Subject: First-person-view racing quadcopter, 2,000 a year

Hello,

We run flying centres and a long-course race series. We own the aircraft, fly them daily and pay for every repair. We need a 7-inch-class first-person-view quadcopter for our pilots, 2,000 a year. It is a middle-priced product: running cost matters as much as the purchase price.

It must lift 1.8 kg besides itself, battery included, and at that load have thrust of at least three times its total weight for short bursts. Without battery we want 490 g. With the propellers turning it must fit a 450 mm square launch bay. We fly outdoors in dry weather, often over dust.

It has to take what we already own:
- six-cell lithium packs, 22.2 V, with XT60 plugs, 38 mm wide and 140 mm long, carried on top with 16 mm straps;
- 19 mm cameras with M2 side threads, which pilots set anywhere from level to 45° up;
- control boards and 2.5 W analog video transmitters with M3 holes on a 30.5 mm square;
- video antennas with SMA plugs (1/4-36 thread), 868 MHz radio control, and laptops with USB-C.

Some aircraft will later get a satellite receiver, 16 mm square and 5 mm thick. Please leave a place for it with a view of the sky.

Pilots crash. We would like the frame to survive a hard one. Whatever does break outside the body should be changed at the trackside with hand tools and no soldering iron.

We understand that you have routing, milling, turning, sheet metal work, moulding, casting, printing and circuit board assembly in house or close by, and the usual suppliers of motor parts, electronics and fasteners, but no source of carbon-fibre plate at present.

Regards,
Fleet manager

The designer's answer:

**What each rotor has to lift**

I start with 1.8 kg of load and about 0.57 kg of aircraft: 2.37 kg, or 23 N. Hover then takes 5.8 N a rotor, and three times the weight takes 17 N.

A three-blade propeller of 180 mm diameter and 94 mm pitch should give about 21 N at 21,000 rpm for 0.28 N m, to be proved on a thrust stand. Four give 84 N, which is 3.6 times the weight. Thrust and torque both follow speed squared, so the loaded hover needs about 11,000 rpm and 0.28 × 5.8/21 = 0.077 N m.

Direct drive suits this. A gearbox would allow a smaller motor but adds teeth to break in a crash. I take a 1100 rpm/V outrunner with a bought stator, 28 mm across and 8 mm high. It turns 24,400 rpm unloaded on 22.2 V and gives 8.7 mN m an ampere. It is good for 0.2 N m lasting (23 A) and 0.35 N m peak (40 A). Hover uses under half the lasting torque; full thrust, at 32 A, is for seconds only.

**Where the rotors stand**

The pack lies at blade height, so it decides the width. A square layout with motors 190 mm apart both ways leaves 10 mm between discs, and the blades would cut into a 38 mm pack. Filling the 450 mm bay allows 270 mm spacing, but the free arm grows from 97 to about 141 mm and bends three times as far. I choose 223 mm across and 190 mm fore and aft. The discs are then 43 mm apart across the body and 10 mm fore and aft, and the swept size is 403 × 370 mm. Diagonal rotors turn the same way, so that yaw can be steered by torque alone.

**Arms that come off**

A frame plate with the arms in one piece has fewer screws, but one broken arm scraps it and strips the whole aircraft. I use four separate arms, 6 mm thick, clamped between a 2.5 mm bottom plate and a 2 mm middle plate. One outline serves all four corners, two of them turned over.

Each root has three M3 screws. One drops from above into a press nut, one comes from below into a standoff, and the third is the stack screw, round which the root is forked. To change an arm, the mechanic cuts the cable tie, unbolts the motor and lays it aside on its wires, takes out two screws, slackens the third and slides the arm out. The boards stay put. If a standoff turns with its screw, the top plate and side guard come off and the knurled post is held by hand.

Carbon plate would be the natural material, and we cannot get it now. Each arm is about 12 cm³. Against phenolic laminate, aluminium at this section adds 4 × 12 × 1.4 = 67 g, and glass-epoxy about 22 g. Mass is already tight, so the plates are phenolic. Phenolic arms I expect to break in a hard crash, so the arms are cut from glass-epoxy, which is about three times as strong. At full thrust an arm sees 21 × 90 / (14.6 × 6²/6) = 22 MPa, about a fifteenth of what it bears. The price against carbon is stiffness: I estimate 1.2 mm of rise at the motor and a resonance near 65 Hz, both to be tested. Phenolic arms would give 2.7 mm and 45 Hz. The same outlines can be cut in carbon later. A plastic sheet already covers most of the deck under the power board, where carbon would conduct.

**Motors that open by hand**

The 7075 base and bell are turned, then milled. The base holds two 604 bearings by their outer rings. The shaft slides in them, and one M2.5 end screw with a washer carries the thrust into the lower bearing. That screw is reached through an 8 mm eye in the arm; with it out, the rotor lifts off. A silicone ring squeezed to 1.1 mm takes up the end play. The shaft is 420 stainless, hardened and ground, because a crash loads it sideways. A mild steel ring with a 1.3 mm wall closes the magnetic path behind 14 magnets, over a 0.25 mm air gap.

Propellers are injection moulded in polycarbonate, 4,000 of each hand a year, which carries two moulds. The side guards share one mould, since the same part turned round fits the other side.

**Nose and tail**

The camera hangs on two M2 screws that serve as pivot and clamp, with a nylon patch to keep their grip. They pass through 2 mm plates set in rebates of two milled 7075 cheeks. The cross standoff below stops the camera at −9° and the top plate at 88°.

At speed the aircraft flies nose down, so the tail mount leans the video antenna back 35° to stand upright then. The mount also holds the control dipole and has an open tray for the satellite receiver. It and the battery lead clip are printed in PA12: 2,000 of each a year do not justify moulds with slides.

**Boards, heat and wires**

Each aircraft comes with our own power board and flight controller, in glass epoxy, on silicone grommets over the 30.5 mm pattern, which the customer's boards share; the transmitter has its own pattern behind. A closed body would keep dust out but stop the cooling air, so the body stays open ahead of and behind the boards, with guards only at their sides. At 4 × 23 A I estimate 10 W in the power board and a rise of 30 to 50 K in flight, to be tested.

Three 18 AWG wires lie on each arm under a clear guard and one tie. Two 12 AWG battery leads rise through the clip, which relieves their solder joints. Signal leads have plugs of different widths, so none fits another's socket, and the camera lead has slack for tilting. The receiver is taped to the floor between the rear arms, so the top plate lifts off with no wire attached.

**Order of building**

Motors, boards, nose, tail and the top plate with its stops and pads are made up first. Arms and receiver go on the bottom plate, then the middle plate and standoffs, then the motors. The power board follows and its wires are soldered before the flight controller covers it. Transmitter, nose, tail, plugs, guards and wire ties come next, then the top plate with eight M3 screws, and the propellers last.

**Check against the request**

- 1.8 kg lift: met by calculation, 0.077 N m in hover against 0.2 N m lasting.
- Three times the weight: to be tested; 3.6 by calculation, for seconds.
- 490 g: missed. My estimate is 574 g, to be weighed. Of this, 22 g is the price of glass-epoxy arms over phenolic ones, and 5 g is the pack's pads, stops and ears. Connectors will add more, and I know no cheap cure: would the customer accept that?
- 450 mm bay: met, 403 × 370 mm.
- 38 mm pack: met, with 5.9 mm from its corners to the discs. It lies on two foam pads 3 mm thick, because four screw heads stand 1.65 mm proud under it. A 6 mm slip would let the blades into the cells, so the top plate has four ears, 10 mm clear of the discs, with nylon stops that stand 12 mm high beside the pack. They leave it 1 mm on each side; lying as askew as they allow, its corners still keep 4 mm from the discs. Lengthwise it must be strapped on centre.
- Straps: met, the shortest side slots are 17.7 mm long.
- Camera, level to 45°: met, −9° to 88°.
- Transmitter, XT60, SMA, radio and USB-C: met. The antenna nut has 6.5 mm of free barrel, where MIL-STD-348 asks 5.54 mm.
- Control boards: 30.5 mm pattern met, fit of the holes not shown. Our grommets need 4 mm holes; boards drilled 3.2 mm for a bare M3 screw need soft washers and spacers instead, which I have still to choose.
- Satellite receiver: room met, in a tray 17.8 mm wide; reception to be tested, because the video antenna leans back over the tray.
- Dry, dusty flying: to be tested. Only bearing shields and coil varnish protect the motors from dust.
- Trackside repair: met for arms, propellers and rotors. Missed for a burnt stator or a bent motor base, which are bonded together with three wires soldered to the power board, and for the battery plug, which is soldered to its leads. Each needs pull-apart connectors in its wires, for 40 A at a motor and the full burst at the battery, and the wire guards must grow to cover those on the arms. I have still to work out which connectors fit on an arm 14.6 mm wide, what they weigh, and how the battery's pair is kept from being joined the wrong way round. The battery lead clip is missed as well: its eyes are closed, and the leads are threaded through before the plug is soldered on. The eyes must open at the side.
- Surviving a hard crash: missed, until a crash test shows otherwise. The glass-epoxy arms are about three times as strong as phenolic ones for 22 g more, but nothing yet shows that they hold, or that the body's phenolic plates do not now break first. The arms are at least quick to change.
- Cost: not costed. The purchase price and the running cost, with its spare parts, have both to be worked out before release.

Three weak spots remain. Full thrust takes 4 × 0.28 × 2,200 = 2,460 W at the shafts and up to 4 × 32 = 128 A through a plug rated at 60 A, so the bursts must stay short. The flight controller reads the current, and it must cut back to 60 A after 3 s, before the plug overheats. That limit is still to be set up, and a test has to confirm its time and give the rest between bursts. Full load on a bench needs a fan on the power board. There is no fuse or switch: disarming stops the motors and the plug isolates the pack. A short can burn until someone pulls that plug. I have added no fuse, because one that blew in flight would drop the aircraft. The fire hazard stays open: I must ask the customer whether to put a fuse in the battery lead all the same, sized to carry the bursts.

The pull-apart connectors, their larger wire guards, a lead clip that opens, and the washers and spacers for boards with 3.2 mm holes are not yet in the model that follows. They hold up its release, and so do the costing, the customer's answer on the fuse, the crash test and the test of the battery plug.

design.py (build123d, millimetres) builds the pieces and their assembly, and ends with product, the parts list, where each made piece names the folder of its shop programs. Its other words: bodies: what moves as one, the first standing still; joins: how the copies of a body hold; joints: a tree, each at 0 in the pose drawn; holds_by: the pair that keeps a setting, or hand, or load; stops: copies that meet at the end of a range; cables: drawn only; order: each copy with the way it comes from, and how far; show: about six seconds of the product at work; in_place: wound, tied or threaded where it sits; yearly: how many are made in a year; spec: the ratings, loads, sizes and flows of such a product; drives: what moves each axis; tools: tool points with their payload; balances: it walks, flies, swims or balances; tolerances: datums, sizes and fits that matter, by piece. Part 1 of 2:

FILE: design.py
"""The nose points to +y."""

import math

from build123d import *


UP = (Align.CENTER, Align.CENTER, Align.MIN)
DOWN = (Align.CENTER, Align.CENTER, Align.MAX)

BOTTOM_T, ARM_T, MIDDLE_T, TOP_T = 2.5, 6, 2, 2.5
STANDOFF_D, STANDOFF_L, STANDOFF_TAP, STANDOFF_CHAMFER = 5, 24, 7, 0.3
Z_BOTTOM = 3
Z_ARM = Z_BOTTOM + BOTTOM_T
Z_MIDDLE = Z_ARM + ARM_T
Z_DECK = Z_MIDDLE + MIDDLE_T
Z_TOP = Z_DECK + STANDOFF_L
TAIL_STANDOFF_L = Z_TOP - Z_ARM

# Screw places, front right or rear right
M2_CLEAR, M3_CLEAR, PRESS_NUT_HOLE, PRESS_NUT_H = 2.2, 3.2, 4.2, 1.5
STACK = 30.5  # flight stack pattern, M3
SMALL_STACK = 20  # spare pattern for small boards
STACK_AT = (STACK / 2, STACK / 2)
STANDOFF_AT = (STACK / 2, 25)
ARM_SCREW_AT = (31.25, 28.3)
NOSE_AT = (13.2, 75)
TAIL_AT = (11, -87.5)
VTX_Y = -57
CORNERS = [(-1, 1), (1, 1), (1, -1), (-1, -1)]  # front left, front right, rear right, rear left

# Plates: right halves as (x, y, corner radius), from the nose to the tail
NOSE_FORK = [(9.4, 64.5, 9.3), (9.4, 78.3, 1.2), (16.6, 78.3, 1.5), (16.8, 70.8, 6), (19.2, 65, 4)]
LOBE = [(34.5, 36.7, 6), (39.6, 28.7, 6), (16.6, 8.6, 3)]
BOTTOM_OUTLINE = [*NOSE_FORK, (16.3, 52, 45), (18.6, 36.7, 4.5), *LOBE, *[(x, -y, r) for x, y, r in LOBE[::-1]], (18.6, -36.7, 4.5),
                  (16.1, -57, 60), (18.8, -73.5, 8), (14.7, -82.5, 14), (14.5, -91.6, 3), (7.4, -91.6, 1.2), (6.4, -85.3, 5.8)]
MIDDLE_OUTLINE = [(0, 22.7, 2), (24.5, 36.7, 6), *LOBE]  # one quarter
TOP_OUTLINE = [*NOSE_FORK, (16.3, 52, 25), (17.5, 45.5, 1.5), (26.7, 43.8, 3.6), (26.7, 36.2, 3.6), (19.2, 35.4, 1.5),  # an ear for a pack stop
               (19.2, 12.2, 2), (13.3, 9, 1.5), (13.3, -9, 1.5), (19.2, -12.2, 2),
               (19.2, -35.4, 1.5), (26.7, -36.2, 3.6), (26.7, -43.8, 3.6), (18, -45.4, 1.5),  # and another
               (16.2, -57, 50), (19.4, -73, 8), (16.6, -78.9, 1.5), (11.5, -78.9, 0), (11.5, -81.5, 0), (15.9, -81.5, 0.6), (14.8, -87, 10),
               (14.8, -92.3, 3), (7.3, -92.3, 1.5), (6.9, -82.9, 6.6)]
TIE_EYE_AT, TIE_EYE_D = (11.2, -80.2), 3.4
TOP_SLOT_W = 4.6
TOP_SLOTS = [(-8.6, 53.9, 17.7), (8.6, 53.9, 17.7), (0, 48.8, 18), (-10, -57.3, 25.8), (10, -57.3, 25.8)]  # x, y, length
TOP_HOLE_AT, TOP_HOLE_D = (0, 37.7), 2
PACK_STOP_AT, PACK_STOP_D, PACK_STOP_H = (23, 40), 6, 12  # 1 mm from the side of a 38 mm pack
PACK_PAD, PACK_PAD_Y, PACK_PAD_NOTCH = (34, 16, 3), 31, 6.6  # thicker than the screw heads that it is notched round
WINDOW_R = 0.8
CHEVRON_W, CHEVRON_H, CHEVRON_RISE = 21.6, 8.4, 6.1
TOP_CHEVRONS = [22.1, 9.2]  # tips from the middle
FLOOR_CHEVRONS = [14, -14, -27.7]
FLOOR_POCKET = 0.8  # depth
CROSS = [(0, 3.5, 1), (7.7, 8, WINDOW_R), (7.7, 3.1, WINDOW_R), (3.4, 0, 1)]  # one quarter
TAIL_WINDOW = [(7.5, -72, WINDOW_R), (7.5, -78.7, WINDOW_R), (12, -81.4, WINDOW_R), (12, -74.4, WINDOW_R)]
SPARE_HOLE_AT = (STACK / 2, -31.3)
FRONT_BAY_Y, FRONT_BAY_SHIFT = 46.4, 1.8
M2_SINK_D, M3_SINK_D = 4, 5.6

# Arm: the right front one about its motor, x outward
MOTOR_AT, ARM_ANGLE = (111.5, 95), 38.5
MOTOR_BOLTS, ARM_EYE_D = 19, 8
ARM_PAD = [(-18, 5, 9), (-9, 10.6, 4.5), (0, 8.2, 9), (8.8, 11.2, 4), (15.5, 4, 12), (22, 2.2, 2)]
ARM_KNEE = (-90, 7.3, 30)
ARM_ROOT = [(10.6, 30, 2), (10.6, 13.4, 0), (13.2, 8.6, 1.5), (16.6, 8.6, 1.5)]  # about the middle of the frame

# Nose
CAMERA_W, CAMERA_PIVOT = 19, (73, 18.5)  # 19 mm micro camera, M2 side holes
CAMERA_TILT, CAMERA_TILT_MIN, CAMERA_TILT_MAX, CAMERA_TILT_FAST = 18, -9, 88, 45  # as set, on the nose standoff, at the top plate, for fast flight
CAMERA_BACK, CAMERA_FRONT, LENS_FRONT, LENS_D = -6.5, 8.8, 22.5, 18
CAMERA_PLUG_AT, CAMERA_TAP = (-4.5, 4.5), 4.6
CAMERA_PLATE_T, CHEEK_X, CHEEK_W = 2, 9.6, 5.9
NOSE_BAR_AT, NOSE_BAR_D, NOSE_BAR_TAP = (84, 6.4), 4, 5
CHEEK_BOSS = 6.5
CHEEK_OUTLINE = [(70.8, Z_ARM, 0.5), (79.1, Z_ARM, 1.3), (79.6, 3.8, 1), (88, 3.8, 3), (94.5, 16, 8), (94.5, 30, 8), (87, Z_TOP, 8), (70.8, Z_TOP, 0.5),
                 (70.8, Z_TOP - CHEEK_BOSS, 1), (87, Z_TOP - CHEEK_BOSS, 3), (90.5, 27.5, 3), (90.5, 17.5, 3), (87, Z_ARM + CHEEK_BOSS, 3),
                 (70.8, Z_ARM + CHEEK_BOSS, 1)]  # y, z
CAMERA_PLATE_OUTLINE = [(67.5, 12.7, 3), (79.8, 12.7, 1.1), (79.8, 3.8, 1), (86.5, 3.8, 1), (86.5, 6, 2), (92.2, 16.6, 4), (92.2, 28.8, 4), (87, 34, 4),
                        (79.8, 34, 1.7), (79.8, 30.3, 1.1), (72, 30.3, 3), (67.5, 26, 3)]  # y, z
REBATE_OUTLINE = [(79.6, 0, 0), (86.6, 0, 0), (86.6, 6, 2), (92.3, 16.6, 4), (92.3, 28.85, 4), (87.05, 34.1, 4), (79.6, 34.1, 1.6)]
REBATE_DEPTH = CAMERA_W / 2 + CAMERA_PLATE_T - CHEEK_X

# Side guards, lead clip, wire guards
GUARD_X, GUARD_Y, GUARD_T, GUARD_H, GUARD_DRAFT = 25.4, 19.5, 1.5, 18, 0.5
EYE_BORE, EYE_D, EYE_H = 5.3, 8.1, STANDOFF_L - 0.2  # the bore passes the crests of the knurl
GUARD_WALL = [(GUARD_X, GUARD_Y, 4), (17.7, 26.2, 0), (17.7, 24.2, 0), (GUARD_X - GUARD_T, GUARD_Y - 0.7, 2.5)]  # its front half
GUARD_NOTCH = (14, 18, 7.5)  # for the USB plug: floor, mouth, depth
LEAD_D, LEAD_AT, LEAD_PITCH, CLIP_WALL = 4.2, (-23.4, 29.9), 5, 1.6
CLIP_H, CLIP_SLOT = STANDOFF_L - GUARD_H - 0.4, LEAD_D - 0.3  # the two eyes grip the silicone jackets and relieve the solder joints
CLIP_WAIST = 2.6
FORK_AT, FORK_TURN, FORK_L, FORK_GAP, FORK_DEPTH = (-21.3, 22.1), 41, 4, 1.6, 3.5  # a fork over the guard's wall keeps the clip from turning
WIRE_D, WIRE_PITCH = 2, 2.1
WIRE_GUARD_W, WIRE_GUARD_H, WIRE_GUARD_T, WIRE_GUARD_L = 9, 3.2, 0.9, 42
WIRE_GUARD_AT = (-60, 0.7)
TIE_X, TIE_W, TIE_T, TIE_SPAN, TIE_HEAD = -68, 2.5, 1, 13.3, (4.7, 5, 3.6)

# Tail mount: y, z
TAIL_W, TAIL_WALL, TAIL_FOOT, CRADLE_H, SLEEVE_D = 21.6, 1.9, 8.5, 12.3, 7.6
SMA_AT, SMA_TILT, SMA_WALL = (-94.4, 35.5), 35, 3  # SMA jack, 1/4-36, two-hole flange
SMA_D, SMA_L, SMA_HOLES, SMA_FLANGE = 6.35, 9.5, 12.2, (16, 5.7, 2.2)  # 6.5 of the barrel stands free, where MIL-STD-348 asks 5.54
SMA_SINK, SMA_NOTCH, SMA_BORE, SMA_FERRULE = (5, 1.5), 4.4, (4.6, 1.9), (3.6, 5)  # the screw heads are sunk, clear of the antenna's nut
SMA_INSULATOR, SHRINK_T, PIGTAIL_D = 3, 0.4, 2
TAIL_HOOD, HOOD_T = [(SMA_NOTCH / 2, -91.55, 0), (3.2, -89.6, 3), (7.6, -86.8, 0), (TAIL_AT[0], -86.8, 0), (TAIL_AT[0], -91.55, 0)], 3  # x, y
TAIL_SIDE = [(TAIL_AT[1], Z_ARM, 0), (TAIL_AT[1], Z_TOP, 0), (-91.55, Z_TOP, 0), (-98.5, 32.63, 0), (-120, 24.6, 1), (-120, TAIL_FOOT, 2),
             (-102, TAIL_FOOT, 1), (-100.5, 11, 1), (-95.5, 11, 1), (-92, Z_ARM, 0)]
TAIL_TRAY = [*TAIL_SIDE[3:6], (-117.4, TAIL_FOOT, 0), (-117.4, 16.5, 0), (-100.5, 22.8, 0), (-100.5, 28.5, 0), (-98.5, 30.5, 0)]
TRAY_AT, TRAY_TILT, TRAY_L, TRAY_R = (-107.9, 22.1), 20.5, 21.3, 2
TAIL_SWELL = 1.2
TAIL_PLAN = [(TAIL_W / 2 + 0.4, -80, 0), (TAIL_W / 2 + 0.4, -91.5, 5), (TAIL_W / 2 + TAIL_SWELL, -96, 15), (TAIL_W / 2, -105, 30), (TAIL_W / 2, -119, 0.8),
             (0, -120.5, 50)]  # x, y
TAIL_CRADLE = [(3.8, -104.3, 0), (6.1, -102, 0), (TAIL_W / 2 - 1, -102, 0), (TAIL_W / 2 - 1, -109, 0), (1.8, -109, 0), (1.8, -107, 0), (3.8, -107, 0)]  # x, y
DIPOLE_AT, DIPOLE_SPAN, DIPOLE_STEM, DIPOLE_NECK, DIPOLE_SLOT = (-114.5, 12.2), 146, 11.5, 3, 2.5
FINGER_T, FINGER_SLIT, FINGER_ROOM, FINGER_ROOT = 2.2, 0.8, 1.3, 12
FINGER_GAP = 0.5  # each finger lies back from the wall's inner face, and so passes the tray's floor

# Motor 2808, 1100 rpm/V: z from its foot. Its inside
BASE_T, BASE_HUB_D, BASE_LOBE_D = 3.5, 17.6, 6
TUBE_D, TUBE_SHOULDER_D, TUBE_BORE, TUBE_TOP = 14, 15.2, 10.5, 19.5
BEARING_BORE, BEARING_D, BEARING_W, BEARING_LOW = 4, 12, 4, 0.5  # 604-ZZ
BALL_CIRCLE, BALL_D = 7.2, 1.6
BEARING_SEAT, LEAD_IN = BEARING_D - 0.01, 0.3  # a light press fit, about N7
STATOR_D, STATOR_H, STATOR_Z, SLOTS = 28, 8, 10, 12
YOKE_D, TOOTH_W, SHOE_T, SLOT_MOUTH = 16.6, 2.3, 0.9, 1.6
COIL_R, COIL_W, COIL_END, COIL_BANDS = (8.6, 12.8), 4.1, 1.6, 4
POLES, MAGNET_W, AIR_GAP, GLUE = 14, 4.6, 0.25, 0.02
RING_D, RING_BORE, RING_Z, RING_TOP = 34, 31.4, 9, 19.2  # the magnets drive the ring and the yoke to 1.6 T, the teeth to just under 1.8 T
SPOKES, LUG_R, LUG_TOP, RIM_TOP, BELL_BORE, BELL_ROOF = 6, 17.4, 23.2, 20.5, 29.2, 22
SPOKE_ROOT, SPOKE_TIP, BELL_WINDOW_R = (8, 1.5), (19, 2.95), 1.1  # radius, half width
LUG_HOLE_R, LUG_HOLE_D, LUG_HOLE_DEPTH, LUG_CHAMFER = 14.9, 2.5, 1, 0.5
MAGNET_CHAMFER, PUTTY_H = 0.2, 4  # a gap filled with putty to the top corrects 0.6 g mm
COMB_H, COMB_SLOT = 1, MAGNET_W + 0.1
COMB_Z, SPIGOT_D, RING_CHAMFER = STATOR_Z + STATOR_H - COMB_H, RING_BORE - GLUE, 0.2
SEAT_Z, SEAT_D = 26, 13
SEAT_GROOVES, GROOVE_W, GROOVE_DEPTH, GROOVE_FROM = 8, 1, 0.3, 4  # serration that bites into the propeller's hub
BELL_TOP = [(SEAT_D / 2, SEAT_Z), (SEAT_D / 2, 25), (8, 24.6), (13, LUG_TOP), (LUG_R - LUG_CHAMFER, LUG_TOP), (LUG_R, LUG_TOP - LUG_CHAMFER)]  # radius, z
BELL_UNDER = [(BELL_BORE / 2, RING_TOP), (12.8, 20.8), (7.5, BELL_ROOF)]
SHAFT_TOP, SHAFT_SEAT, SHAFT_PRESS, STUD_D = 41.5, 5.2, 0.03, 5  # M5 propeller shaft
# The end screw seats on the shaft. A squeezed silicone ring over a shim takes up the end play and preloads the bearings with about 10 N
SHIM_D, SHIM_T, O_RING_CORD, O_RING_GAP = 8, 0.5, 1.5, 1.1  # DIN 988
FLANGE_D, FLANGE_Z, SHAFT_END = 8, TUBE_TOP + SHIM_T + O_RING_GAP, BEARING_LOW  # the flange takes the pull of the propeller nut
JOURNAL_D, PRESS_D = BEARING_BORE - 0.01, SHAFT_SEAT + SHAFT_PRESS  # the journal slides in the bearings, so that the rotor goes in and out by hand
SHAFT_BELOW = [(JOURNAL_D - 0.4, SHAFT_END), (JOURNAL_D, SHAFT_END + LEAD_IN), (JOURNAL_D, FLANGE_Z), (FLANGE_D, FLANGE_Z)]  # diameter, z
SHAFT_ABOVE = [(STUD_D - 1, SHAFT_TOP), (STUD_D, SHAFT_TOP - 0.5), (STUD_D, SEAT_Z - 0.1), (PRESS_D, SEAT_Z - 0.5), (PRESS_D, BELL_ROOF), (FLANGE_D, BELL_ROOF)]
SHAFT_HOLLOW, END_SCREW_D, END_SCREW_TAP = (2, 8), 2.5, 6
BOOT = (-26, -11.4, 7.8, 3.4)  # from, to, width, height
BELL_ANGLES = [16, 43, 55, 7]

# Propeller 7 x 3.7, three blades, for an M5 shaft
BLADES, PROP_PITCH = 3, 94
HUB_D, HUB_H, HUB_BORE, HUB_RECESS, HUB_DRAFT = 14.4, 7, 5.1, (12.4, 0.4), 1
HUB_CORES = (4.8, 2, 4.5)  # radius, diameter, depth
BLADE_LAND, BLADE_EDGE, BLADE_CAMBER = 0.7, 0.3, 0.035  # edges and tips thick enough to fill
ROOT_FILLET = 0.8  # at 21,000 rpm a root bears 15 MPa, and 25 in its fillet
# Radius, leading edge, trailing edge, height of the leading edge, most rise, thickness. The convex edge leads, and the tip sweeps back
BLADE = [(5, 4.8, -4.8, 4.4, 2.4, 4.2), (9, 6, -5.5, 4.9, 3.5, 3.6), (14, 8, -6.8, 5.6, 4.8, 2.8), (21, 9.4, -7.7, 6.1, 5.6, 2.1), (30, 10.6, -8.2, 6.2, 5.8, 1.8),
         (40, 11.4, -7.6, 6.2, 5.7, 1.6), (50, 11.7, -5.9, 6.2, 5.2, 1.5), (60, 11.4, -4.1, 6.2, 5, 1.4), (70, 10.3, -3, 6.2, 5, 1.35), (78, 8.5, -2.6, 6.2, 5, 1.3),
         (84, 6.4, -2.7, 6.2, 5, 1.3), (87.5, 4.6, -2.7, 6.2, 5, 1.25), (89.2, 2.7, -2.6, 6.2, 5, 1.2), (89.9, 0.3, -2.2, 6.2, 5, 1.2)]
PROP_ANGLES = [29, 33, 86, 100]
# +1 anticlockwise from above. Each blade has its thick edge high, and the rear pair is exchanged so that diagonal rotors turn alike, as yaw control needs
PROP_HANDS = [1, -1, 1, -1]

# Stack
SHEET_OUTLINE, SHEET_T = [(11.7, 22, 2), (11.7, 11.7, 2), (16, 11.7, 1.5)], 0.5  # one quarter, between the press nuts
BOARD_T, BOARD_HOLE = 1.6, 4
GROMMET_D, GROMMET_SHORT, GROMMET_LONG = 6, 2.5, 3.1  # as squeezed by the nuts
GROMMET_H = GROMMET_SHORT + BOARD_T + GROMMET_LONG
Z_GROMMET = Z_DECK + PRESS_NUT_H
Z_ESC = Z_GROMMET + GROMMET_SHORT
Z_FC = Z_GROMMET + GROMMET_H + GROMMET_LONG
ESC_OUTLINE = [(9.5, 28.3, 2), (9.5, 19.5, 1), (20.5, 19.5, 3), (20.5, -19.5, 3), (9.5, -19.5, 1), (9.5, -25.5, 1.5)]  # its ends
MOTOR_PAD_X, MOTOR_PAD_PITCH, MOTOR_PAD_HOLE, PAD_NOTCH_R = 18.7, 4, 1.8, 0.6
BATTERY_PAD_AT, BATTERY_PAD_HOLE, CAP_HOLE_AT, CAP_HOLE_D = (5, 25), 3.2, (1.3, 26), 0.9
FC_W, FC_R = 37, 3
FC_PAD_AT, FC_PAD_PITCH, FC_PAD_HOLE = (16.8, 9.1), 1.9, 0.7
SH_MOUTH, SH_BACK, SH_H, SH_DEPTH, SH_GRIP = 2.6, 1.65, 2.95, 3, 2  # JST SH side-entry socket, 1 mm pitch
ESC_SOCKET = (0, -22.1, 0)  # x, y, turn; at 0 the mouth faces the tail
FC_SOCKETS = {"esc": (4.5, -15.25, 0), "video": (-6.25, -15.25, 0), "camera": (-6.25, 15.25, 180), "receiver": (-12.75, -2.25, -90)}
WAYS = {"esc": 8, "video": 5, "camera": 3, "receiver": 4}  # each lead has a plug of its own width, so that none fits another's socket
USB_AT, USB_SHELL = (15.6, 0, 90), (8.94, 7.35, 3.26)  # USB Type-C receptacle
CAP_D, CAP_L, CAP_PITCH, CAP_Y, CAP_Z = 12.5, 20, 5, 36, 23.2
CAP_PAD, CAP_PAD_Y = (8, 8, 13), 51

# Radio
VTX_W, VTX_SPACER, VTX_BOARD_T, VTX_SINK_T, VTX_FIN = 36, 2, 1.2, 3.3, (0.8, 4, 1.7, 15)  # fins: thickness, height, pitch, number
Z_VTX = Z_ARM + VTX_SPACER
VTX_PLUG_AT = (5, -14)
RECEIVER, RECEIVER_Y, TAPE_T = (18, 11, 4.5), -32.7, 1  # on the floor between the rear arms, so that nothing hangs on the top plate
UFL_X, UFL_Z, UFL_D, UFL_H, UFL_TAIL = 6, 3, 2, 1.25, 3.5  # U.FL socket, in a window of the sleeve
Z_RECEIVER = Z_ARM + TAPE_T
INLINE_AT, INLINE_TURN, INLINE_L = (3.3, -27.5, 35.3), -36, 10
XT60_AT, XT60_TURN, XT60_PITCH = (-74.3, 19.4, 72.5), 189.5, 13  # the face that the wires enter
XT60_W, XT60_H, XT60_L, XT60_COVER, XT60_PINS, XT60_WAVE = 15.6, 8.2, 16, 8.5, 7.2, 1.4
FILM, ROUND_LABEL_D = 0.1, 10


def rounded(corners, plane=Plane.XY):
    """A face from (x, y, corner radius) points."""
    bends = []
    for (ax, ay, _), (x, y, r), (bx, by, _) in zip(corners[-1:] + corners, corners, corners[1:] + corners[:1]):
        corner = Vector(x, y)
        back, ahead = (Vector(ax, ay) - corner).normalized(), (Vector(bx, by) - corner).normalized()
        half = math.acos(max(-1, back.dot(ahead))) / 2
        leg = r / math.tan(half)
        bends.append((corner + back * leg, r and corner + (back + ahead).normalized() * (r / math.sin(half) - r), corner + ahead * leg))
    edges = []
    for (start, middle, end), (following, _, _) in zip(bends, bends[1:] + bends[:1]):
        if (end - start).length > 1e-6:
            edges.append(Edge.make_three_point_arc(start, middle, end))
        edges.append(Edge.make_line(end, following))
    face = Face(Wire(edges))
    return plane * (face if face.normal_at().Z > 0 else -face)


def across(half):
    """The right half, and its mirror image."""
    return half + [(-x, y, r) for x, y, r in half[::-1] if x]


def along(half):
    """The front half, and its mirror image."""
    return half + [(x, -y, r) for x, y, r in half[::-1] if y]


def four(at, y0=0):
    return [(sx * at[0], y0 + sy * at[1]) for sx, sy in CORNERS]


def two(at):
    return [(-at[0], at[1]), at]


def chevron(tip):
    """A chevron that points at the middle of the frame."""
    way = math.copysign(1, tip)
    half = [(0, 0), (CHEVRON_W / 2, CHEVRON_RISE), (CHEVRON_W / 2, CHEVRON_RISE + CHEVRON_H), (0, CHEVRON_H)]
    return rounded(across([(x, tip + way * y, WINDOW_R) for x, y in half]))


def cross(y0=0):
    return rounded([(x, y + y0, r) for x, y, r in across(along(CROSS))])


def on_arm(x, y):
    """A point of the frame, seen from the front right motor."""
    v = Vector(x - MOTOR_AT[0], y - MOTOR_AT[1]).rotate(Axis.Z, -ARM_ANGLE)
    return v.X, v.Y


def heading(sx, sy):
    """The direction of the arm in that corner."""
    return math.degrees(math.atan2(sy * math.sin(math.radians(ARM_ANGLE)), sx * math.cos(math.radians(ARM_ANGLE))))


def foot(sx, sy):
    """The place of a motor's foot, x outward along its arm."""
    return Location((sx * MOTOR_AT[0], sy * MOTOR_AT[1], Z_MIDDLE), (0, 0, heading(sx, sy)))


MOTOR_SCREWS = four((MOTOR_BOLTS / 2 / math.sqrt(2),) * 2)


# Frame

def make_bottom_plate():
    with BuildPart() as plate:
        with BuildSketch():
            add(rounded(across(BOTTOM_OUTLINE)))
            add([cross(), rounded(TAIL_WINDOW), rounded([(-x, y, r) for x, y, r in TAIL_WINDOW])], mode=Mode.SUBTRACT)
        extrude(amount=BOTTOM_T)
        with Locations(*four(STACK_AT), *four(STANDOFF_AT), *four(STACK_AT, VTX_Y), *four((SMALL_STACK / 2,) * 2), *two(NOSE_AT), *two(TAIL_AT), *two(SPARE_HOLE_AT)):
            Hole(M3_CLEAR / 2)
        with Locations(*four(ARM_SCREW_AT)):
            Hole(PRESS_NUT_HOLE / 2)
        with Locations(*four((SMALL_STACK / 2,) * 2, VTX_Y)):
            Hole(M2_CLEAR / 2)
        with BuildSketch():
            with Locations(*four((SMALL_STACK / 2,) * 2, FRONT_BAY_Y)):
                SlotCenterToCenter(FRONT_BAY_SHIFT, M2_CLEAR, rotation=90)
        extrude(amount=BOTTOM_T, mode=Mode.SUBTRACT)
        with BuildSketch():  # lightening pockets and counterbores in the underside
            add([cross(VTX_Y), *[chevron(tip) for tip in FLOOR_CHEVRONS]])
            with Locations(*four((SMALL_STACK / 2,) * 2, VTX_Y)):
                Circle(M2_SINK_D / 2)
            with Locations(*four((SMALL_STACK / 2,) * 2)):
                Circle(M3_SINK_D / 2)
            with Locations(*four((SMALL_STACK / 2,) * 2, FRONT_BAY_Y)):
                SlotCenterToCenter(FRONT_BAY_SHIFT, M2_SINK_D, rotation=90)
        extrude(amount=FLOOR_POCKET, mode=Mode.SUBTRACT)
    return plate.part


def make_middle_plate():
    with BuildPart() as plate:
        with BuildSketch():
            add(rounded(across(along(MIDDLE_OUTLINE))))
            add(cross(), mode=Mode.SUBTRACT)
        extrude(amount=MIDDLE_T)
        with Locations(*four(STANDOFF_AT), *four(ARM_SCREW_AT)):
            Hole(M3_CLEAR / 2)
        with Locations(*four(STACK_AT)):
            Hole(PRESS_NUT_HOLE / 2)
    return plate.part


def make_top_plate():
    with BuildPart() as plate:
        with BuildSketch():
            add(rounded(across(TOP_OUTLINE)))
            add([chevron(way * tip) for tip in TOP_CHEVRONS for way in (1, -1)], mode=Mode.SUBTRACT)
            with Locations(*two(TIE_EYE_AT)):
                Circle(TIE_EYE_D / 2, mode=Mode.SUBTRACT)
            for x, y, length in TOP_SLOTS:  # strap and tie slots
                with Locations((x, y)):
                    SlotOverall(length, TOP_SLOT_W, rotation=90, mode=Mode.SUBTRACT)
        extrude(amount=TOP_T)
        with Locations(*four(STANDOFF_AT), *four(PACK_STOP_AT), *two(NOSE_AT), *two(TAIL_AT)):
            Hole(M3_CLEAR / 2)
        with Locations(TOP_HOLE_AT):
            Hole(TOP_HOLE_D / 2)
    return plate.part


def make_arm():
    x, y = on_arm(*STACK_AT)
    with BuildPart() as arm:
        with BuildSketch() as plan:
            add(rounded([ARM_KNEE, *along(ARM_PAD), *[(*on_arm(u, v), r) for u, v, r in ARM_ROOT[::-1]]]))
            with Locations((x - STACK / 4, y)):  # forked round the stack screw, so that a broken arm slides out under the boards
                SlotCenterToCenter(STACK / 2, M3_CLEAR, mode=Mode.SUBTRACT)
            fillet([v for v in plan.vertices() if v.X < x - 1 and abs(abs(v.Y - y) - M3_CLEAR / 2) < 0.01], 0.8)
        extrude(amount=ARM_T)
        Hole(ARM_EYE_D / 2)
        with Locations(*MOTOR_SCREWS, on_arm(*STANDOFF_AT), on_arm(*ARM_SCREW_AT)):
            Hole(M3_CLEAR / 2)
    return arm.part


def make_standoff(length=STANDOFF_L):
    with BuildPart() as post:  # knurled, so that it can be held while its screws are turned
        Cylinder(STANDOFF_D / 2, length, align=UP)
        chamfer(post.edges().filter_by(GeomType.CIRCLE), STANDOFF_CHAMFER)
        Cylinder(3 / 2, STANDOFF_TAP, align=UP, mode=Mode.SUBTRACT)  # M3 at both ends
        with Locations((0, 0, length)):
            Cylinder(3 / 2, STANDOFF_TAP, align=DOWN, mode=Mode.SUBTRACT)
        Hole(2.5 / 2)
    return post.part


def make_tail_standoff():
    return make_standoff(TAIL_STANDOFF_L)


def make_nose_standoff():
    with BuildPart() as bar:  # knurled
        Cylinder(NOSE_BAR_D / 2, CAMERA_W, align=UP)
        chamfer(bar.edges().filter_by(GeomType.CIRCLE), STANDOFF_CHAMFER)
        Cylinder(2 / 2, NOSE_BAR_TAP, align=UP, mode=Mode.SUBTRACT)  # M2 at both ends
        with Locations((0, 0, CAMERA_W)):
            Cylinder(2 / 2, NOSE_BAR_TAP, align=DOWN, mode=Mode.SUBTRACT)
        Hole(1.6 / 2)
    return bar.part


def make_right_cheek():
    with BuildPart() as cheek:
        extrude(rounded(CHEEK_OUTLINE, Plane.YZ), CHEEK_W)
        extrude(rounded(REBATE_OUTLINE, Plane.YZ), REBATE_DEPTH, mode=Mode.SUBTRACT)
        with Locations(Plane.YZ.location * Location(NOSE_BAR_AT)):
            Hole(M2_CLEAR / 2, 2 * CHEEK_W)
        with Locations((NOSE_AT[0] - CHEEK_X, NOSE_AT[1], 0)):
            Hole(3 / 2, 2 * Z_TOP)  # M3 through both bosses
    return cheek.part


def make_left_cheek():
    with BuildPart() as cheek:
        add(make_right_cheek())
        mirror(about=Plane.YZ, mode=Mode.REPLACE)
    return cheek.part


def make_camera_plate():
    with BuildPart() as plate:
        extrude(rounded(CAMERA_PLATE_OUTLINE), CAMERA_PLATE_T)
        with Locations(CAMERA_PIVOT, NOSE_BAR_AT):
            Hole(M2_CLEAR / 2)
    return plate.part


def make_side_guard():
    eye_x, eye_y = STANDOFF_AT
    floor, mouth, depth = GUARD_NOTCH
    taper = math.tan(math.radians(GUARD_DRAFT))
    with BuildPart() as guard:
        with BuildSketch():
            add(rounded(along(GUARD_WALL)))
            with Locations((eye_x, eye_y), (eye_x, -eye_y)):
                Circle(EYE_D / 2)
        extrude(amount=GUARD_H, taper=GUARD_DRAFT)
        with Locations((eye_x, eye_y, GUARD_H)):  # one eye reaches up to the top plate, which keeps the guard down
            Cone(EYE_D / 2 - GUARD_H * taper, EYE_D / 2 - EYE_H * taper, EYE_H - GUARD_H, align=UP)
        with Locations((eye_x, eye_y), (eye_x, -eye_y)):
            Cone(EYE_BORE / 2, EYE_BORE / 2 + EYE_H * taper, EYE_H, align=UP, mode=Mode.SUBTRACT)
        notch = across([(floor / 2, GUARD_H - depth, 2), (mouth / 2, GUARD_H, 0), (mouth / 2, GUARD_H + 1, 0)])
        extrude(rounded(notch, Plane.YZ), 2 * GUARD_X, mode=Mode.SUBTRACT)
    return guard.part


def make_lead_clip():
    eye = (-STANDOFF_AT[0], STANDOFF_AT[1])
    with BuildPart() as clip:
        with BuildSketch():
            with Locations(eye):
                Circle(EYE_D / 2)
            with Locations(LEAD_AT), GridLocations(0, LEAD_PITCH, 1, 2):
                Circle(CLIP_SLOT / 2 + CLIP_WALL)
            add(rounded([(eye[0], eye[1] - 3.2, 0), (eye[0], eye[1] + 3.2, 0), (LEAD_AT[0], LEAD_AT[1] + 2, 0), (LEAD_AT[0] + 0.6, eye[1] - 4.2, 1)]))
            with Locations(eye):
                Circle(EYE_BORE / 2, mode=Mode.SUBTRACT)
            with Locations(LEAD_AT):
                Rectangle(CLIP_WAIST, LEAD_PITCH, mode=Mode.SUBTRACT)
                with GridLocations(0, LEAD_PITCH, 1, 2):
                    Circle(CLIP_SLOT / 2, mode=Mode.SUBTRACT)
        extrude(amount=CLIP_H)
        gap, outside = FORK_GAP / 2, FORK_GAP / 2 + CLIP_WALL
        fork = across([(gap, 0, 0), (gap, 0.8 - FORK_DEPTH, 0), (gap + 0.5, -FORK_DEPTH, 0), (outside, -FORK_DEPTH, 0), (outside, CLIP_WALL + 0.4, 1)])
        extrude(Location(FORK_AT, FORK_TURN) * rounded(fork, Plane.YZ), FORK_L / 2, both=True)
    return clip.part


def wire_guard_section():
    w, h, t = WIRE_GUARD_W / 2, WIRE_GUARD_H, WIRE_GUARD_T
    return rounded([(w, 0, 0), (w, h, h / 2), (-w, h, h / 2), (-w, 0, 0), (t - w, 0, 0), (t - w, h - t, h / 2 - t), (w - t, h - t, h / 2 - t), (w - t, 0, 0)], Plane.YZ)


def make_wire_guard():
    with BuildPart() as guard:
        extrude(wire_guard_section(), WIRE_GUARD_L / 2, both=True)
    return guard.part


SMA_FACE = Location((0, *SMA_AT), (SMA_TILT, 0, 0))


def make_tail_mount():
    with BuildPart() as mount:
        extrude(rounded(TAIL_TRAY, Plane.YZ), TAIL_W / 2 - 1, both=True)
        with BuildSketch(Location((0, *TRAY_AT), (TRAY_TILT, 0, 0))):
            RectangleRounded(TAIL_W - 2 * TAIL_WALL, TRAY_L, TRAY_R)
        extrude(amount=Z_TOP, dir=(0, 0, 1), mode=Mode.SUBTRACT)
        for x in (-TAIL_W / 2 - TAIL_SWELL, TAIL_W / 2 - TAIL_WALL):
            extrude(rounded(TAIL_SIDE, Plane.YZ.offset(x)), TAIL_WALL + TAIL_SWELL)
        with Locations(SMA_FACE * Location((0, -0.75, 0))):
            Box(TAIL_W - 2, 8.5, SMA_WALL, align=DOWN)
        for side in (1, -1):  # cradle of the dipole, and hood over the socket's flange
            extrude(rounded([(side * x, y, r) for x, y, r in TAIL_CRADLE], Plane.XY.offset(TAIL_FOOT)), CRADLE_H)
            extrude(rounded([(side * x, y, r) for x, y, r in TAIL_HOOD], Plane.XY.offset(Z_TOP - HOOD_T)), HOOD_T)
        extrude(rounded(across(TAIL_PLAN)), Z_TOP, mode=Mode.INTERSECT)
        with Locations(*[(x, y, Z_ARM) for x, y in two(TAIL_AT)]):
            Cylinder(SLEEVE_D / 2, TAIL_STANDOFF_L, align=UP)
            Cylinder(EYE_BORE / 2, TAIL_STANDOFF_L, align=UP, mode=Mode.SUBTRACT)
        with Locations(SMA_FACE):
            Cylinder(SMA_D / 2 + 0.15, SMA_WALL, align=DOWN, mode=Mode.SUBTRACT)
            Box(SMA_NOTCH, SMA_D, 2 * SMA_WALL, align=(Align.CENTER, Align.MIN, Align.CENTER), mode=Mode.SUBTRACT)
            Box(SMA_HOLES, SMA_SINK[0] - 1.6, SMA_SINK[1], align=DOWN, mode=Mode.SUBTRACT)
            with GridLocations(SMA_HOLES, 0, 2, 1):
                CounterBoreHole(2.8 / 2, SMA_SINK[0] / 2, SMA_SINK[1], SMA_WALL)
            with Locations((0, 0, -SMA_WALL)):  # the socket's way in, past the sleeves
                Box(TAIL_W - 2 * TAIL_WALL, SMA_FLANGE[1] + 1, 2 * SMA_L, align=DOWN, mode=Mode.SUBTRACT)
        with BuildSketch(*[Plane.YZ.offset(side * (TAIL_W - TAIL_WALL) / 2) for side in (1, -1)]):  # the dipole snaps in from below
            with Locations(DIPOLE_AT):
                Circle(DIPOLE_NECK / 2 + 0.05)
                Rectangle(DIPOLE_SLOT, 5, align=(Align.CENTER, Align.MAX))
                with Locations((DIPOLE_NECK / 2 - FINGER_SLIT / 2, FINGER_ROOT)):
                    SlotOverall(FINGER_ROOT, FINGER_SLIT, rotation=90, align=(Align.MAX, Align.CENTER))
                with Locations((DIPOLE_NECK / 2 + FINGER_T + FINGER_ROOM / 2, FINGER_ROOT)):
                    SlotOverall(2 * FINGER_ROOT, FINGER_ROOM, rotation=90, align=(Align.MAX, Align.CENTER))
            add(rounded([(DIPOLE_AT[0] + dy, DIPOLE_AT[1] + dz, 0) for dy, dz, _ in across([(DIPOLE_SLOT / 2, -2.2, 0), (DIPOLE_SLOT / 2 + 0.6, -4, 0)])]))
        extrude(amount=TAIL_WALL / 2, both=True, mode=Mode.SUBTRACT)
        with Locations((0, DIPOLE_AT[0] + DIPOLE_NECK / 2 - FINGER_SLIT, DIPOLE_AT[1] + FINGER_ROOT)), GridLocations(TAIL_W - 2 * TAIL_WALL + FINGER_GAP, 0, 2, 1):
            Box(FINGER_GAP, FINGER_SLIT + FINGER_T + FINGER_ROOM, 2 * FINGER_ROOT, align=(Align.CENTER, Align.MIN, Align.MAX), mode=Mode.SUBTRACT)
    return mount.part


# Motor

def base_outline():
    with BuildSketch() as plan:
        Circle(BASE_HUB_D / 2)
        with Locations(*MOTOR_SCREWS):
            Circle(BASE_LOBE_D / 2)
        fillet([v for v in plan.vertices() if abs(math.hypot(v.X, v.Y) - BASE_HUB_D / 2) < 0.01], 2.1)
    return plan.face()


def make_motor_base():
    with BuildPart() as base:
        extrude(base_outline(), BASE_T)
        Cylinder(TUBE_SHOULDER_D / 2, STATOR_Z, align=UP)
        Cylinder(TUBE_D / 2, TUBE_TOP, align=UP)
        Hole(TUBE_BORE / 2)
        Cylinder(BEARING_SEAT / 2, BEARING_LOW + BEARING_W, align=UP, mode=Mode.SUBTRACT)
        with Locations((0, 0, TUBE_TOP)):
            Cylinder(BEARING_SEAT / 2, BEARING_W, align=DOWN, mode=Mode.SUBTRACT)
        circles = base.edges().filter_by(GeomType.CIRCLE).group_by(Axis.Z)
        chamfer(circles[-1] + [e for e in circles[0] if abs(e.radius - BEARING_SEAT / 2) < 0.01], LEAD_IN)
        with Locations(*MOTOR_SCREWS):
            Hole(3 / 2)  # M3
    return base.part


def bell_gap():
    """The room between two spokes, open to the rim."""
    side = [Vector(r, w).rotate(Axis.Z, -180 / SPOKES) for r, w in (SPOKE_ROOT, SPOKE_TIP)]
    return rounded(along([(side[0].X, side[0].Y, BELL_WINDOW_R), (side[1].X, side[1].Y, 0), (SPOKE_TIP[0] + 2, side[1].Y, 0)]))


def bell_window():
    with BuildSketch() as window:
        add(bell_gap())
        Circle(BELL_BORE / 2 - 0.2, mode=Mode.INTERSECT)
        fillet(window.vertices().group_by(Axis.X)[-1], BELL_WINDOW_R)
    return window.face()


def make_motor_bell():
    with BuildPart() as bell:
        with BuildSketch(Plane.XZ):
            Polygon((SHAFT_SEAT / 2, SEAT_Z), *BELL_TOP, (LUG_R, RIM_TOP), (RING_D / 2, RIM_TOP), (RING_D / 2, RING_TOP), (SPIGOT_D / 2, RING_TOP),
                    (SPIGOT_D / 2, COMB_Z), (BELL_BORE / 2, COMB_Z), *BELL_UNDER, (SHAFT_SEAT / 2 + LEAD_IN, BELL_ROOF), (SHAFT_SEAT / 2, BELL_ROOF + LEAD_IN), align=None)
        revolve(axis=Axis.Z)
        gaps = [Location((0, 0, 0), (0, 0, (k + 0.5) * 360 / SPOKES)) for k in range(SPOKES)]
        extrude([turn * Pos(Z=RIM_TOP) * bell_gap() for turn in gaps], SEAT_Z, dir=(0, 0, 1), mode=Mode.SUBTRACT)
        extrude([turn * bell_window() for turn in gaps], SEAT_Z, dir=(0, 0, 1), mode=Mode.SUBTRACT)
        with Locations((0, 0, LUG_TOP)), PolarLocations(LUG_HOLE_R, SPOKES):
            Cylinder(LUG_HOLE_D / 2, LUG_HOLE_DEPTH, align=DOWN, mode=Mode.SUBTRACT)
        with Locations((0, 0, COMB_Z)), PolarLocations(BELL_BORE / 2, POLES):  # a comb that spaces the magnets
            Box(4, COMB_SLOT, COMB_H, align=UP, mode=Mode.SUBTRACT)
        with BuildSketch(Plane.XY.offset(SEAT_Z)), PolarLocations(GROOVE_FROM + SEAT_D / 4, SEAT_GROOVES):
            SlotCenterToCenter(SEAT_D / 2, GROOVE_W)
        extrude(amount=-GROOVE_DEPTH, mode=Mode.SUBTRACT)
    return bell.part


def make_rotor_ring():
    with BuildPart() as ring:
        with Locations((0, 0, RING_Z)):
            Cylinder(RING_D / 2, RING_TOP - RING_Z, align=UP)
        Hole(RING_BORE / 2, 2 * RING_TOP)
        chamfer(ring.edges().filter_by(GeomType.CIRCLE), RING_CHAMFER)
    return ring.part


def make_motor_shaft():
    with BuildPart() as shaft:
        with BuildSketch(Plane.XZ):
            Polygon((0, SHAFT_END), *[(d / 2, z) for d, z in SHAFT_BELOW + SHAFT_ABOVE[::-1]], (0, SHAFT_TOP), align=None)
        revolve(axis=Axis.Z)
        with Locations((0, 0, SHAFT_TOP)):
            Cylinder(SHAFT_HOLLOW[0] / 2, SHAFT_HOLLOW[1], align=DOWN, mode=Mode.SUBTRACT)
        with Locations((0, 0, SHAFT_END)):
            Cylinder(END_SCREW_D / 2, END_SCREW_TAP, align=UP, mode=Mode.SUBTRACT)  # M2.5
            Cylinder(2.05 / 2, END_SCREW_TAP + 1.5, align=UP, mode=Mode.SUBTRACT)
    return shaft.part


def make_magnet():
    with BuildPart() as magnet:
        with BuildSketch(Plane.XY.offset(STATOR_Z)):
            Circle(RING_BORE / 2 - GLUE)
            Circle(STATOR_D / 2 + AIR_GAP, mode=Mode.SUBTRACT)
            Rectangle(RING_D, MAGNET_W, align=(Align.MIN, Align.CENTER), mode=Mode.INTERSECT)
        extrude(amount=STATOR_H)
        chamfer([e for e in magnet.edges().filter_by(GeomType.LINE) if e.length < STATOR_H / 2], MAGNET_CHAMFER)  # lead-in for the comb
    return magnet.part


def make_balancing_putty():
    with BuildPart() as putty:  # between two magnets on the light side of the finished rotor
        with BuildSketch(Plane.XY.offset(STATOR_Z + MAGNET_CHAMFER)):
            Circle(RING_BORE / 2)
            Circle(STATOR_D / 2 + 2 * AIR_GAP, mode=Mode.SUBTRACT)
            Rectangle(RING_D, MAGNET_W, align=(Align.MIN, Align.CENTER), mode=Mode.INTERSECT)
            with PolarLocations(0, 2, -180 / POLES, 720 / POLES):
                Rectangle(RING_D, MAGNET_W, align=(Align.MIN, Align.CENTER), mode=Mode.SUBTRACT)
        extrude(amount=PUTTY_H)
    return putty.part


def make_preload_ring():
    with BuildPart() as ring:
        Torus((BEARING_BORE + O_RING_CORD) / 2, O_RING_CORD / 2)
    return ring.part


def make_stator_core():
    with BuildPart() as core:
        with BuildSketch(Plane.XY.offset(STATOR_Z)):
            Circle(STATOR_D / 2)
            Circle(STATOR_D / 2 - SHOE_T, mode=Mode.SUBTRACT)
            with PolarLocations(STATOR_D / 2, SLOTS, 180 / SLOTS):
                Rectangle(4 * SHOE_T, SLOT_MOUTH, mode=Mode.SUBTRACT)
            with PolarLocations(0, SLOTS):
                Rectangle(STATOR_D / 2 - SHOE_T / 2, TOOTH_W, align=(Align.MIN, Align.CENTER))
            Circle(YOKE_D / 2)
            Circle(TUBE_D / 2 + GLUE, mode=Mode.SUBTRACT)
        extrude(amount=STATOR_H)
    return core.part


def make_stator_winding():
    low, middle, band = STATOR_Z - COIL_END, STATOR_Z + STATOR_H / 2, (COIL_R[1] - COIL_R[0]) / COIL_BANDS
    with BuildPart(mode=Mode.PRIVATE) as coil:
        for k in range(COIL_BANDS):
            with BuildSketch(Plane.YZ.offset(COIL_R[0] + k * band)), Locations((0, middle)):
                RectangleRounded(COIL_W, STATOR_H + 2 * COIL_END, 1.5)
            extrude(amount=band - 0.2)
        with Locations((COIL_R[0], 0, middle)):
            Box(COIL_BANDS * band - 0.2, COIL_W - 1, STATOR_H + COIL_END, align=(Align.MIN, Align.CENTER, Align.CENTER))
            Box(STATOR_D, TOOTH_W, STATOR_H, mode=Mode.SUBTRACT)
    with BuildPart() as winding:
        with PolarLocations(0, SLOTS):
            add(coil.part)
        with BuildSketch(Plane.XY.offset(low + 0.2)):  # the links between the coils
            Circle(COIL_R[0] + 0.4)
            with Locations((BOOT[1], 0)):
                Rectangle(3.5, 3 * WIRE_PITCH, align=(Align.MIN, Align.CENTER))
            Circle(YOKE_D / 2 - 0.3, mode=Mode.SUBTRACT)
        extrude(amount=0.8)
        with Locations((BOOT[1] + 0.6, 0, 0.5)), GridLocations(0, WIRE_PITCH, 1, 3):  # three phase ends
            Box(1.2, 1.2, low, align=UP)
    return winding.part


def make_lead_boot():
    start, end, width, height = BOOT
    with BuildPart() as boot:
        with BuildSketch(Plane.YZ.offset(start)), Locations((0, height / 2)):
            SlotOverall(width, height)
            SlotOverall(3 * WIRE_PITCH + 0.1, WIRE_D + 0.2, mode=Mode.SUBTRACT)
        extrude(amount=end - start)
    return boot.part


def make_bearing_inner():
    with BuildPart() as ring:
        Cylinder(6.4 / 2, BEARING_W, align=UP)
        Hole(BEARING_BORE / 2)
        with Locations((0, 0, BEARING_W / 2)):  # raceway
            Torus(BALL_CIRCLE / 2, BALL_D / 2 + 0.04, mode=Mode.SUBTRACT)
    return ring.part


def make_bearing_outer():
    with BuildPart() as ring:
        Cylinder(BEARING_D / 2, BEARING_W, align=UP)
        chamfer(ring.edges().filter_by(GeomType.CIRCLE), 0.2)
        with Locations((0, 0, 0), (0, 0, BEARING_W)):  # the shields lie back from the faces
            Cylinder(BEARING_D / 2 - 1, 0.4, mode=Mode.SUBTRACT)
        Hole(6.48 / 2)
        with Locations((0, 0, BEARING_W / 2)):  # the balls, as one ring
            Torus(BALL_CIRCLE / 2, BALL_D / 2)
    return ring.part


# Propeller

def camber_line(row, s, hand):
    """The point of a blade section at s of its chord from the leading edge."""
    r, leading, trailing, height, most, _ = row
    chord = leading - trailing
    rise = min(most, chord * PROP_PITCH / (2 * math.pi * r))
    return Vector(r, hand * (leading - s * chord), height - s * rise + 4 * BLADE_CAMBER * chord * s * (1 - s))


def blade_section(row, hand):
    stations = [0, 0.05, 0.15, 0.33, 0.55, 0.78, 1]
    half = [(BLADE_LAND + (row[-1] - BLADE_LAND) * 2.6 * math.sqrt(s) * (1 - s)) / 2 for s in stations]
    upper, lower = (Edge.make_spline([camber_line(row, s, hand) + Vector(0, 0, way * h) for s, h in zip(stations, half)], parameters=stations) for way in (1, -1))
    nose, tail = (Edge.make_bezier(upper @ s, upper @ s + upper % s * reach, lower @ s + lower % s * reach, lower @ s) for s, reach in ((0, -BLADE_EDGE), (1, BLADE_EDGE)))
    return Wire([upper, tail, lower, nose])

def make_propeller(hand):
    blade = Solid.make_loft([blade_section(row, hand) for row in BLADE])
    taper = math.tan(math.radians(HUB_DRAFT))
    with BuildPart() as prop:
        Cone(HUB_D / 2, HUB_D / 2 - HUB_H * taper, HUB_H, rotation=(0, 0, 180 / BLADES), align=UP)
        with PolarLocations(0, BLADES):
            add(blade)
        fillet(prop.faces().filter_by(GeomType.CONE).edges().filter_by(GeomType.BSPLINE), ROOT_FILLET)
        Hole(HUB_BORE / 2)
        with Locations((0, 0, HUB_H)):
            Cylinder(HUB_RECESS[0] / 2, HUB_RECESS[1], align=DOWN, mode=Mode.SUBTRACT)
        with PolarLocations(HUB_CORES[0], 2 * BLADES, 90 / BLADES):
            Cone(HUB_CORES[1] / 2, HUB_CORES[1] / 2 - HUB_CORES[2] * taper, HUB_CORES[2], align=UP, mode=Mode.SUBTRACT)
    return prop.part


def make_propeller_ccw():
    return make_propeller(1)


def make_propeller_cw():
    return make_propeller(-1)


# Stack

def make_insulating_sheet():
    with BuildPart() as sheet:
        extrude(rounded(across(along(SHEET_OUTLINE))), SHEET_T)
    return sheet.part


def make_speed_controller():
    with BuildPart() as board:
        extrude(rounded(across(ESC_OUTLINE)), BOARD_T)
        with Locations(*four(STACK_AT)):
            Hole(BOARD_HOLE / 2)
        with Locations(*two(CAP_HOLE_AT)):
            Hole(CAP_HOLE_D / 2)
        with Locations(*two(BATTERY_PAD_AT)):
            Hole(BATTERY_PAD_HOLE / 2)
        with GridLocations(2 * MOTOR_PAD_X, MOTOR_PAD_PITCH, 2, 6):
            Hole(MOTOR_PAD_HOLE / 2)
        with GridLocations(2 * ESC_OUTLINE[2][0], MOTOR_PAD_PITCH, 2, 7):  # the edge is scalloped between the pads
            Hole(PAD_NOTCH_R)
    return board.part


def make_flight_controller():
    with BuildPart() as board:
        with BuildSketch():
            RectangleRounded(FC_W, FC_W, FC_R)
        extrude(amount=BOARD_T)
        with Locations(*four(STACK_AT)):
            Hole(BOARD_HOLE / 2)
        with Locations(*four(FC_PAD_AT)), GridLocations(0, FC_PAD_PITCH, 1, 3):
            Hole(FC_PAD_HOLE / 2)
    return board.part


def make_grommet():
    with BuildPart() as grommet:
        Cylinder(GROMMET_D / 2, GROMMET_SHORT, align=UP)
        Cylinder(BOARD_HOLE / 2, GROMMET_H, align=UP)
        with Locations((0, 0, GROMMET_H)):
            Cylinder(GROMMET_D / 2, GROMMET_LONG, align=DOWN)
        Hole(3.05 / 2)
    return grommet.part


def make_capacitor():
    drop = CAP_Z - Z_ESC + 1
    with BuildPart() as cap:  # along y from its sealed end; the legs bend down into the board
        with Locations(Plane.ZX):
            Cylinder(CAP_D / 2, CAP_L, align=UP)
        fillet(cap.edges().filter_by(GeomType.CIRCLE), 0.8)
        with Locations(Plane.ZX.offset(2.8)):  # crimp groove
            Torus(CAP_D / 2 + 0.4, 1, mode=Mode.SUBTRACT)
        for x, y in two(CAP_HOLE_AT):
            start, knee = Vector(math.copysign(CAP_PITCH / 2, x), 0.5, 0), Vector(x, y - CAP_Y, 0)
            with BuildLine() as leg:
                FilletPolyline(start, knee, knee - Vector(0, 0, drop), radius=1.5)
            with BuildSketch(Plane(start, z_dir=knee - start)):
                Circle(0.4)
            sweep(path=leg.line)
            with Locations(Plane(start, z_dir=knee - start)):  # sleeve
                Cylinder(0.7, (knee - start).length - 2, align=UP)
    return cap.part


def make_capacitor_pad():
    with BuildPart() as pad:  # foam that carries the can, whose legs alone would shake off
        Box(*CAP_PAD, align=UP)
        with Locations(Plane.ZX.shift_origin((0, 0, CAP_Z - Z_ARM))):
            Cylinder(CAP_D / 2, CAP_L, mode=Mode.SUBTRACT)
    return pad.part


def make_pack_pad():
    with BuildPart() as pad:  # foam that keeps the pack off the heads of the top screws
        with Locations((0, PACK_PAD_Y, 0)):
            Box(*PACK_PAD, align=UP)
        with Locations(*two(STANDOFF_AT)):
            Cylinder(PACK_PAD_NOTCH / 2, PACK_PAD[2], align=UP, mode=Mode.SUBTRACT)
    return pad.part


def make_socket(ways):
    with BuildPart() as socket:
        with Locations((0, SH_BACK, 0)):
            Box(ways + 2, SH_MOUTH + SH_BACK, SH_H, align=(Align.CENTER, Align.MAX, Align.MIN))
        with Locations((0, -SH_MOUTH, 0.5)):
            Box(ways + 0.7, SH_DEPTH, 2, align=(Align.CENTER, Align.MIN, Align.MIN), mode=Mode.SUBTRACT)
            Box(ways + 1.3, SH_DEPTH, 0.7, align=(Align.CENTER, Align.MIN, Align.MIN), mode=Mode.SUBTRACT)  # keyways
    return socket.part


def make_plug(ways, press=0.02):
    with BuildPart() as plug:  # about the middle of the socket's mouth, which it enters toward +y
        Box(ways + 0.7 + press, SH_DEPTH, 2, align=(Align.CENTER, Align.MIN, Align.CENTER))
        with Locations((0, 0, -1)):
            Box(ways + 1.3, SH_DEPTH, 0.7, align=(Align.CENTER, Align.MIN, Align.MIN))
        Box(ways + 1.6, SH_GRIP, 2.6, align=(Align.CENTER, Align.MAX, Align.CENTER))
    return plug.part


def make_usb_socket():
    width, length, height = USB_SHELL
    with BuildPart() as usb:
        with BuildSketch(Plane.XZ), Locations((0, height / 2)):
            RectangleRounded(width, height, 1.3)
        extrude(amount=length / 2, both=True)
        with BuildSketch(Plane.XZ.offset(length / 2)), Locations((0, height / 2)):
            RectangleRounded(8.34, 2.56, 1.1)
            Rectangle(6.7, 0.7, mode=Mode.SUBTRACT)
        extrude(amount=-6.2, mode=Mode.SUBTRACT)
    return usb.part


def make_inline_plug():
    with BuildPart() as plug:
        Box(INLINE_L, 4.6, 3.2)
        with Locations((INLINE_L / 2 - 2.5, 0, 0)):
            Box(5, 5.6, 3.8)
        with Locations((INLINE_L / 2 - 0.5, 0, 0)):  # finger rim
            Box(1, 6.4, 3.8)
        fillet(plug.edges().filter_by(Axis.X), 0.3)
    return plug.part


# Camera and radio

CAMERA_SOCKET = Location((CAMERA_PLUG_AT[0], CAMERA_BACK, CAMERA_PLUG_AT[1]))
VTX_SOCKET = Location((*VTX_PLUG_AT, VTX_BOARD_T + VTX_SINK_T), (-90, 0, 0))


def make_camera():
    half = CAMERA_W / 2
    with BuildPart() as camera:  # about its pivot, looking along +y
        plan = across([(half, CAMERA_BACK, 1), (half, CAMERA_FRONT - 4, 1.5), (4.5, CAMERA_FRONT, 6)])
        extrude(rounded(plan), half, both=True)
        chamfer(camera.faces().filter_by(Axis.Z).edges(), 0.8)
        with Locations(Plane.ZX):
            Cylinder(11 / 2, LENS_FRONT, align=UP)  # M12 lens barrel
        with BuildSketch(Plane.ZX.offset(CAMERA_FRONT + 0.6)):  # ribbed lock ring
            Circle(14.8 / 2)
            with PolarLocations(14.8 / 2, 16):
                Circle(0.45, mode=Mode.SUBTRACT)
        extrude(amount=2.4)
        with Locations(Plane.ZX.offset(LENS_FRONT)):
            Cylinder(LENS_D / 2, 8, align=DOWN)
            Cone(6, 8, 1.5, align=DOWN, mode=Mode.SUBTRACT)
        with Locations(Plane.YZ.offset(half), Plane.ZY.offset(half)):
            Cylinder(2 / 2, CAMERA_TAP, align=DOWN, mode=Mode.SUBTRACT)  # M2
        add(CAMERA_SOCKET * make_plug(WAYS["camera"], 0), mode=Mode.SUBTRACT)
    return camera.part


def make_lens_glass():
    with BuildPart() as glass:
        with BuildSketch(Plane.XY):
            with BuildLine():
                ThreePointArc((5.8, LENS_FRONT - 1.5), (3, LENS_FRONT - 0.6), (0, LENS_FRONT - 0.3))
                Polyline((0, LENS_FRONT - 0.3), (0, LENS_FRONT - 1.5), (5.8, LENS_FRONT - 1.5))
            make_face()
        revolve(axis=Axis.Y)
    return glass.part


def make_transmitter_board():
    with BuildPart() as board:
        with BuildSketch():
            RectangleRounded(VTX_W, VTX_W, 2.7)
        extrude(amount=VTX_BOARD_T)
        with Locations(*four(STACK_AT)):
            Hole(M3_CLEAR / 2)
    return board.part


def make_transmitter_heat_sink():
    fin_t, fin_h, pitch, count = VTX_FIN
    top = VTX_BOARD_T + VTX_SINK_T
    with BuildPart() as sink:
        with BuildSketch(Plane.XY.offset(VTX_BOARD_T)):
            RectangleRounded(VTX_W, VTX_W, 2.7)
        extrude(amount=VTX_SINK_T)
        with Locations((0, 0, top)), GridLocations(pitch, 0, count, 1):
            Box(fin_t, VTX_W - 2, fin_h, align=UP)
        with Locations((*VTX_PLUG_AT, top)):
            Box(9, 8, fin_h, align=UP, mode=Mode.SUBTRACT)
        with Locations(*four(STACK_AT)):
            Hole(M3_CLEAR / 2)
        add(VTX_SOCKET * make_plug(WAYS["video"], 0), mode=Mode.SUBTRACT)
        with Locations(Plane((0, -VTX_W / 2, top - VTX_SINK_T / 2), z_dir=(0, -1, 0))):  # MMCX outlet with its plug
            Cylinder(1.5, 4, align=UP)
    return sink.part


def make_sma_socket():
    length, width, thick = SMA_FLANGE
    with BuildPart() as jack:  # about the face of its flange
        with BuildSketch():
            SlotOverall(length, width)
        extrude(amount=-thick)
        Cylinder(SMA_D / 2, SMA_L, align=UP)
        chamfer(jack.edges().group_by(Axis.Z)[-1], 0.4)
        Cylinder(SMA_FERRULE[0] / 2, thick + SMA_FERRULE[1], align=DOWN)
        with Locations((0, 0, SMA_L)):
            Cylinder(SMA_BORE[0] / 2, SMA_BORE[1] + SMA_INSULATOR, align=DOWN, mode=Mode.SUBTRACT)
        with GridLocations(SMA_HOLES, 0, 2, 1):
            Hole(2.5 / 2)  # M2.5
    return jack.part


def make_socket_insulator():
    return make_washer(1, SMA_BORE[0], SMA_INSULATOR)  # its centre contact is left out


def make_socket_sleeve():
    with BuildPart() as sleeve:  # shrunk over the crimp ferrule and the cable; about the back of the flange
        Cylinder(SMA_FERRULE[0] / 2 + SHRINK_T, SMA_FERRULE[1], align=DOWN)
        with Locations((0, 0, -SMA_FERRULE[1])):
            Cone(PIGTAIL_D / 2 + SHRINK_T, SMA_FERRULE[0] / 2 + SHRINK_T, 1.5, align=DOWN)
        Cylinder(SMA_FERRULE[0] / 2, SMA_FERRULE[1], align=DOWN, mode=Mode.SUBTRACT)
        Hole(PIGTAIL_D / 2 + 0.1)
    return sleeve.part


def make_dipole():
    neck, tip, wall = DIPOLE_NECK / 2, DIPOLE_SPAN / 2, TAIL_W / 2
    half = [(2.5, 2.5), (wall - TAIL_WALL - 0.2, 1.7), (wall - TAIL_WALL - 0.2, neck), (wall + 0.6, neck), (wall + 0.6, 2.15), (19, 1.5), (19, 0.8), (tip - 17, 0.8),
            (tip - 17, 1.5), (tip - 0.7, 1.5), (tip, 0.8), (tip, 0)]
    with BuildPart() as dipole:
        with BuildSketch():
            Polygon(*half, *[(-x, r) for x, r in half[::-1]], align=None)
        revolve(axis=Axis.X)
        extrude(rounded(across([(1.2, 5.2, 1), (3.4, -2.7, 1.2)])), 2.7, both=True)
        with Locations(Plane.ZX):
            Cylinder(1.3, DIPOLE_STEM, align=UP)
    return dipole.part


def make_receiver():
    with BuildPart() as receiver:  # a board in a shrink sleeve
        Box(*RECEIVER, align=UP)
        fillet(receiver.edges().filter_by(Axis.X), 1.2)
        with Locations((UFL_X - 1, 0, UFL_Z)):
            Box(10, 5, RECEIVER[2], align=UP, mode=Mode.SUBTRACT)
        with Locations((UFL_X, 0, UFL_Z)):
            Cylinder(UFL_D / 2, UFL_H, align=UP)
    return receiver.part


def make_antenna_plug():
    with BuildPart() as plug:  # U.FL, its cable toward -x
        Cylinder(UFL_D / 2 + 0.4, 2, align=UP)
        with Locations((0, 0, 2)):
            Box(UFL_TAIL, 1.6, 1.4, align=(Align.MAX, Align.CENTER, Align.MAX))
        Cylinder(UFL_D / 2 - 0.01, UFL_H, align=UP, mode=Mode.SUBTRACT)
    return plug.part


def make_foam_tape():
    with BuildPart() as tape:
        Box(RECEIVER[0] - 2, RECEIVER[1] - 2.5, TAPE_T, align=UP)
    return tape.part
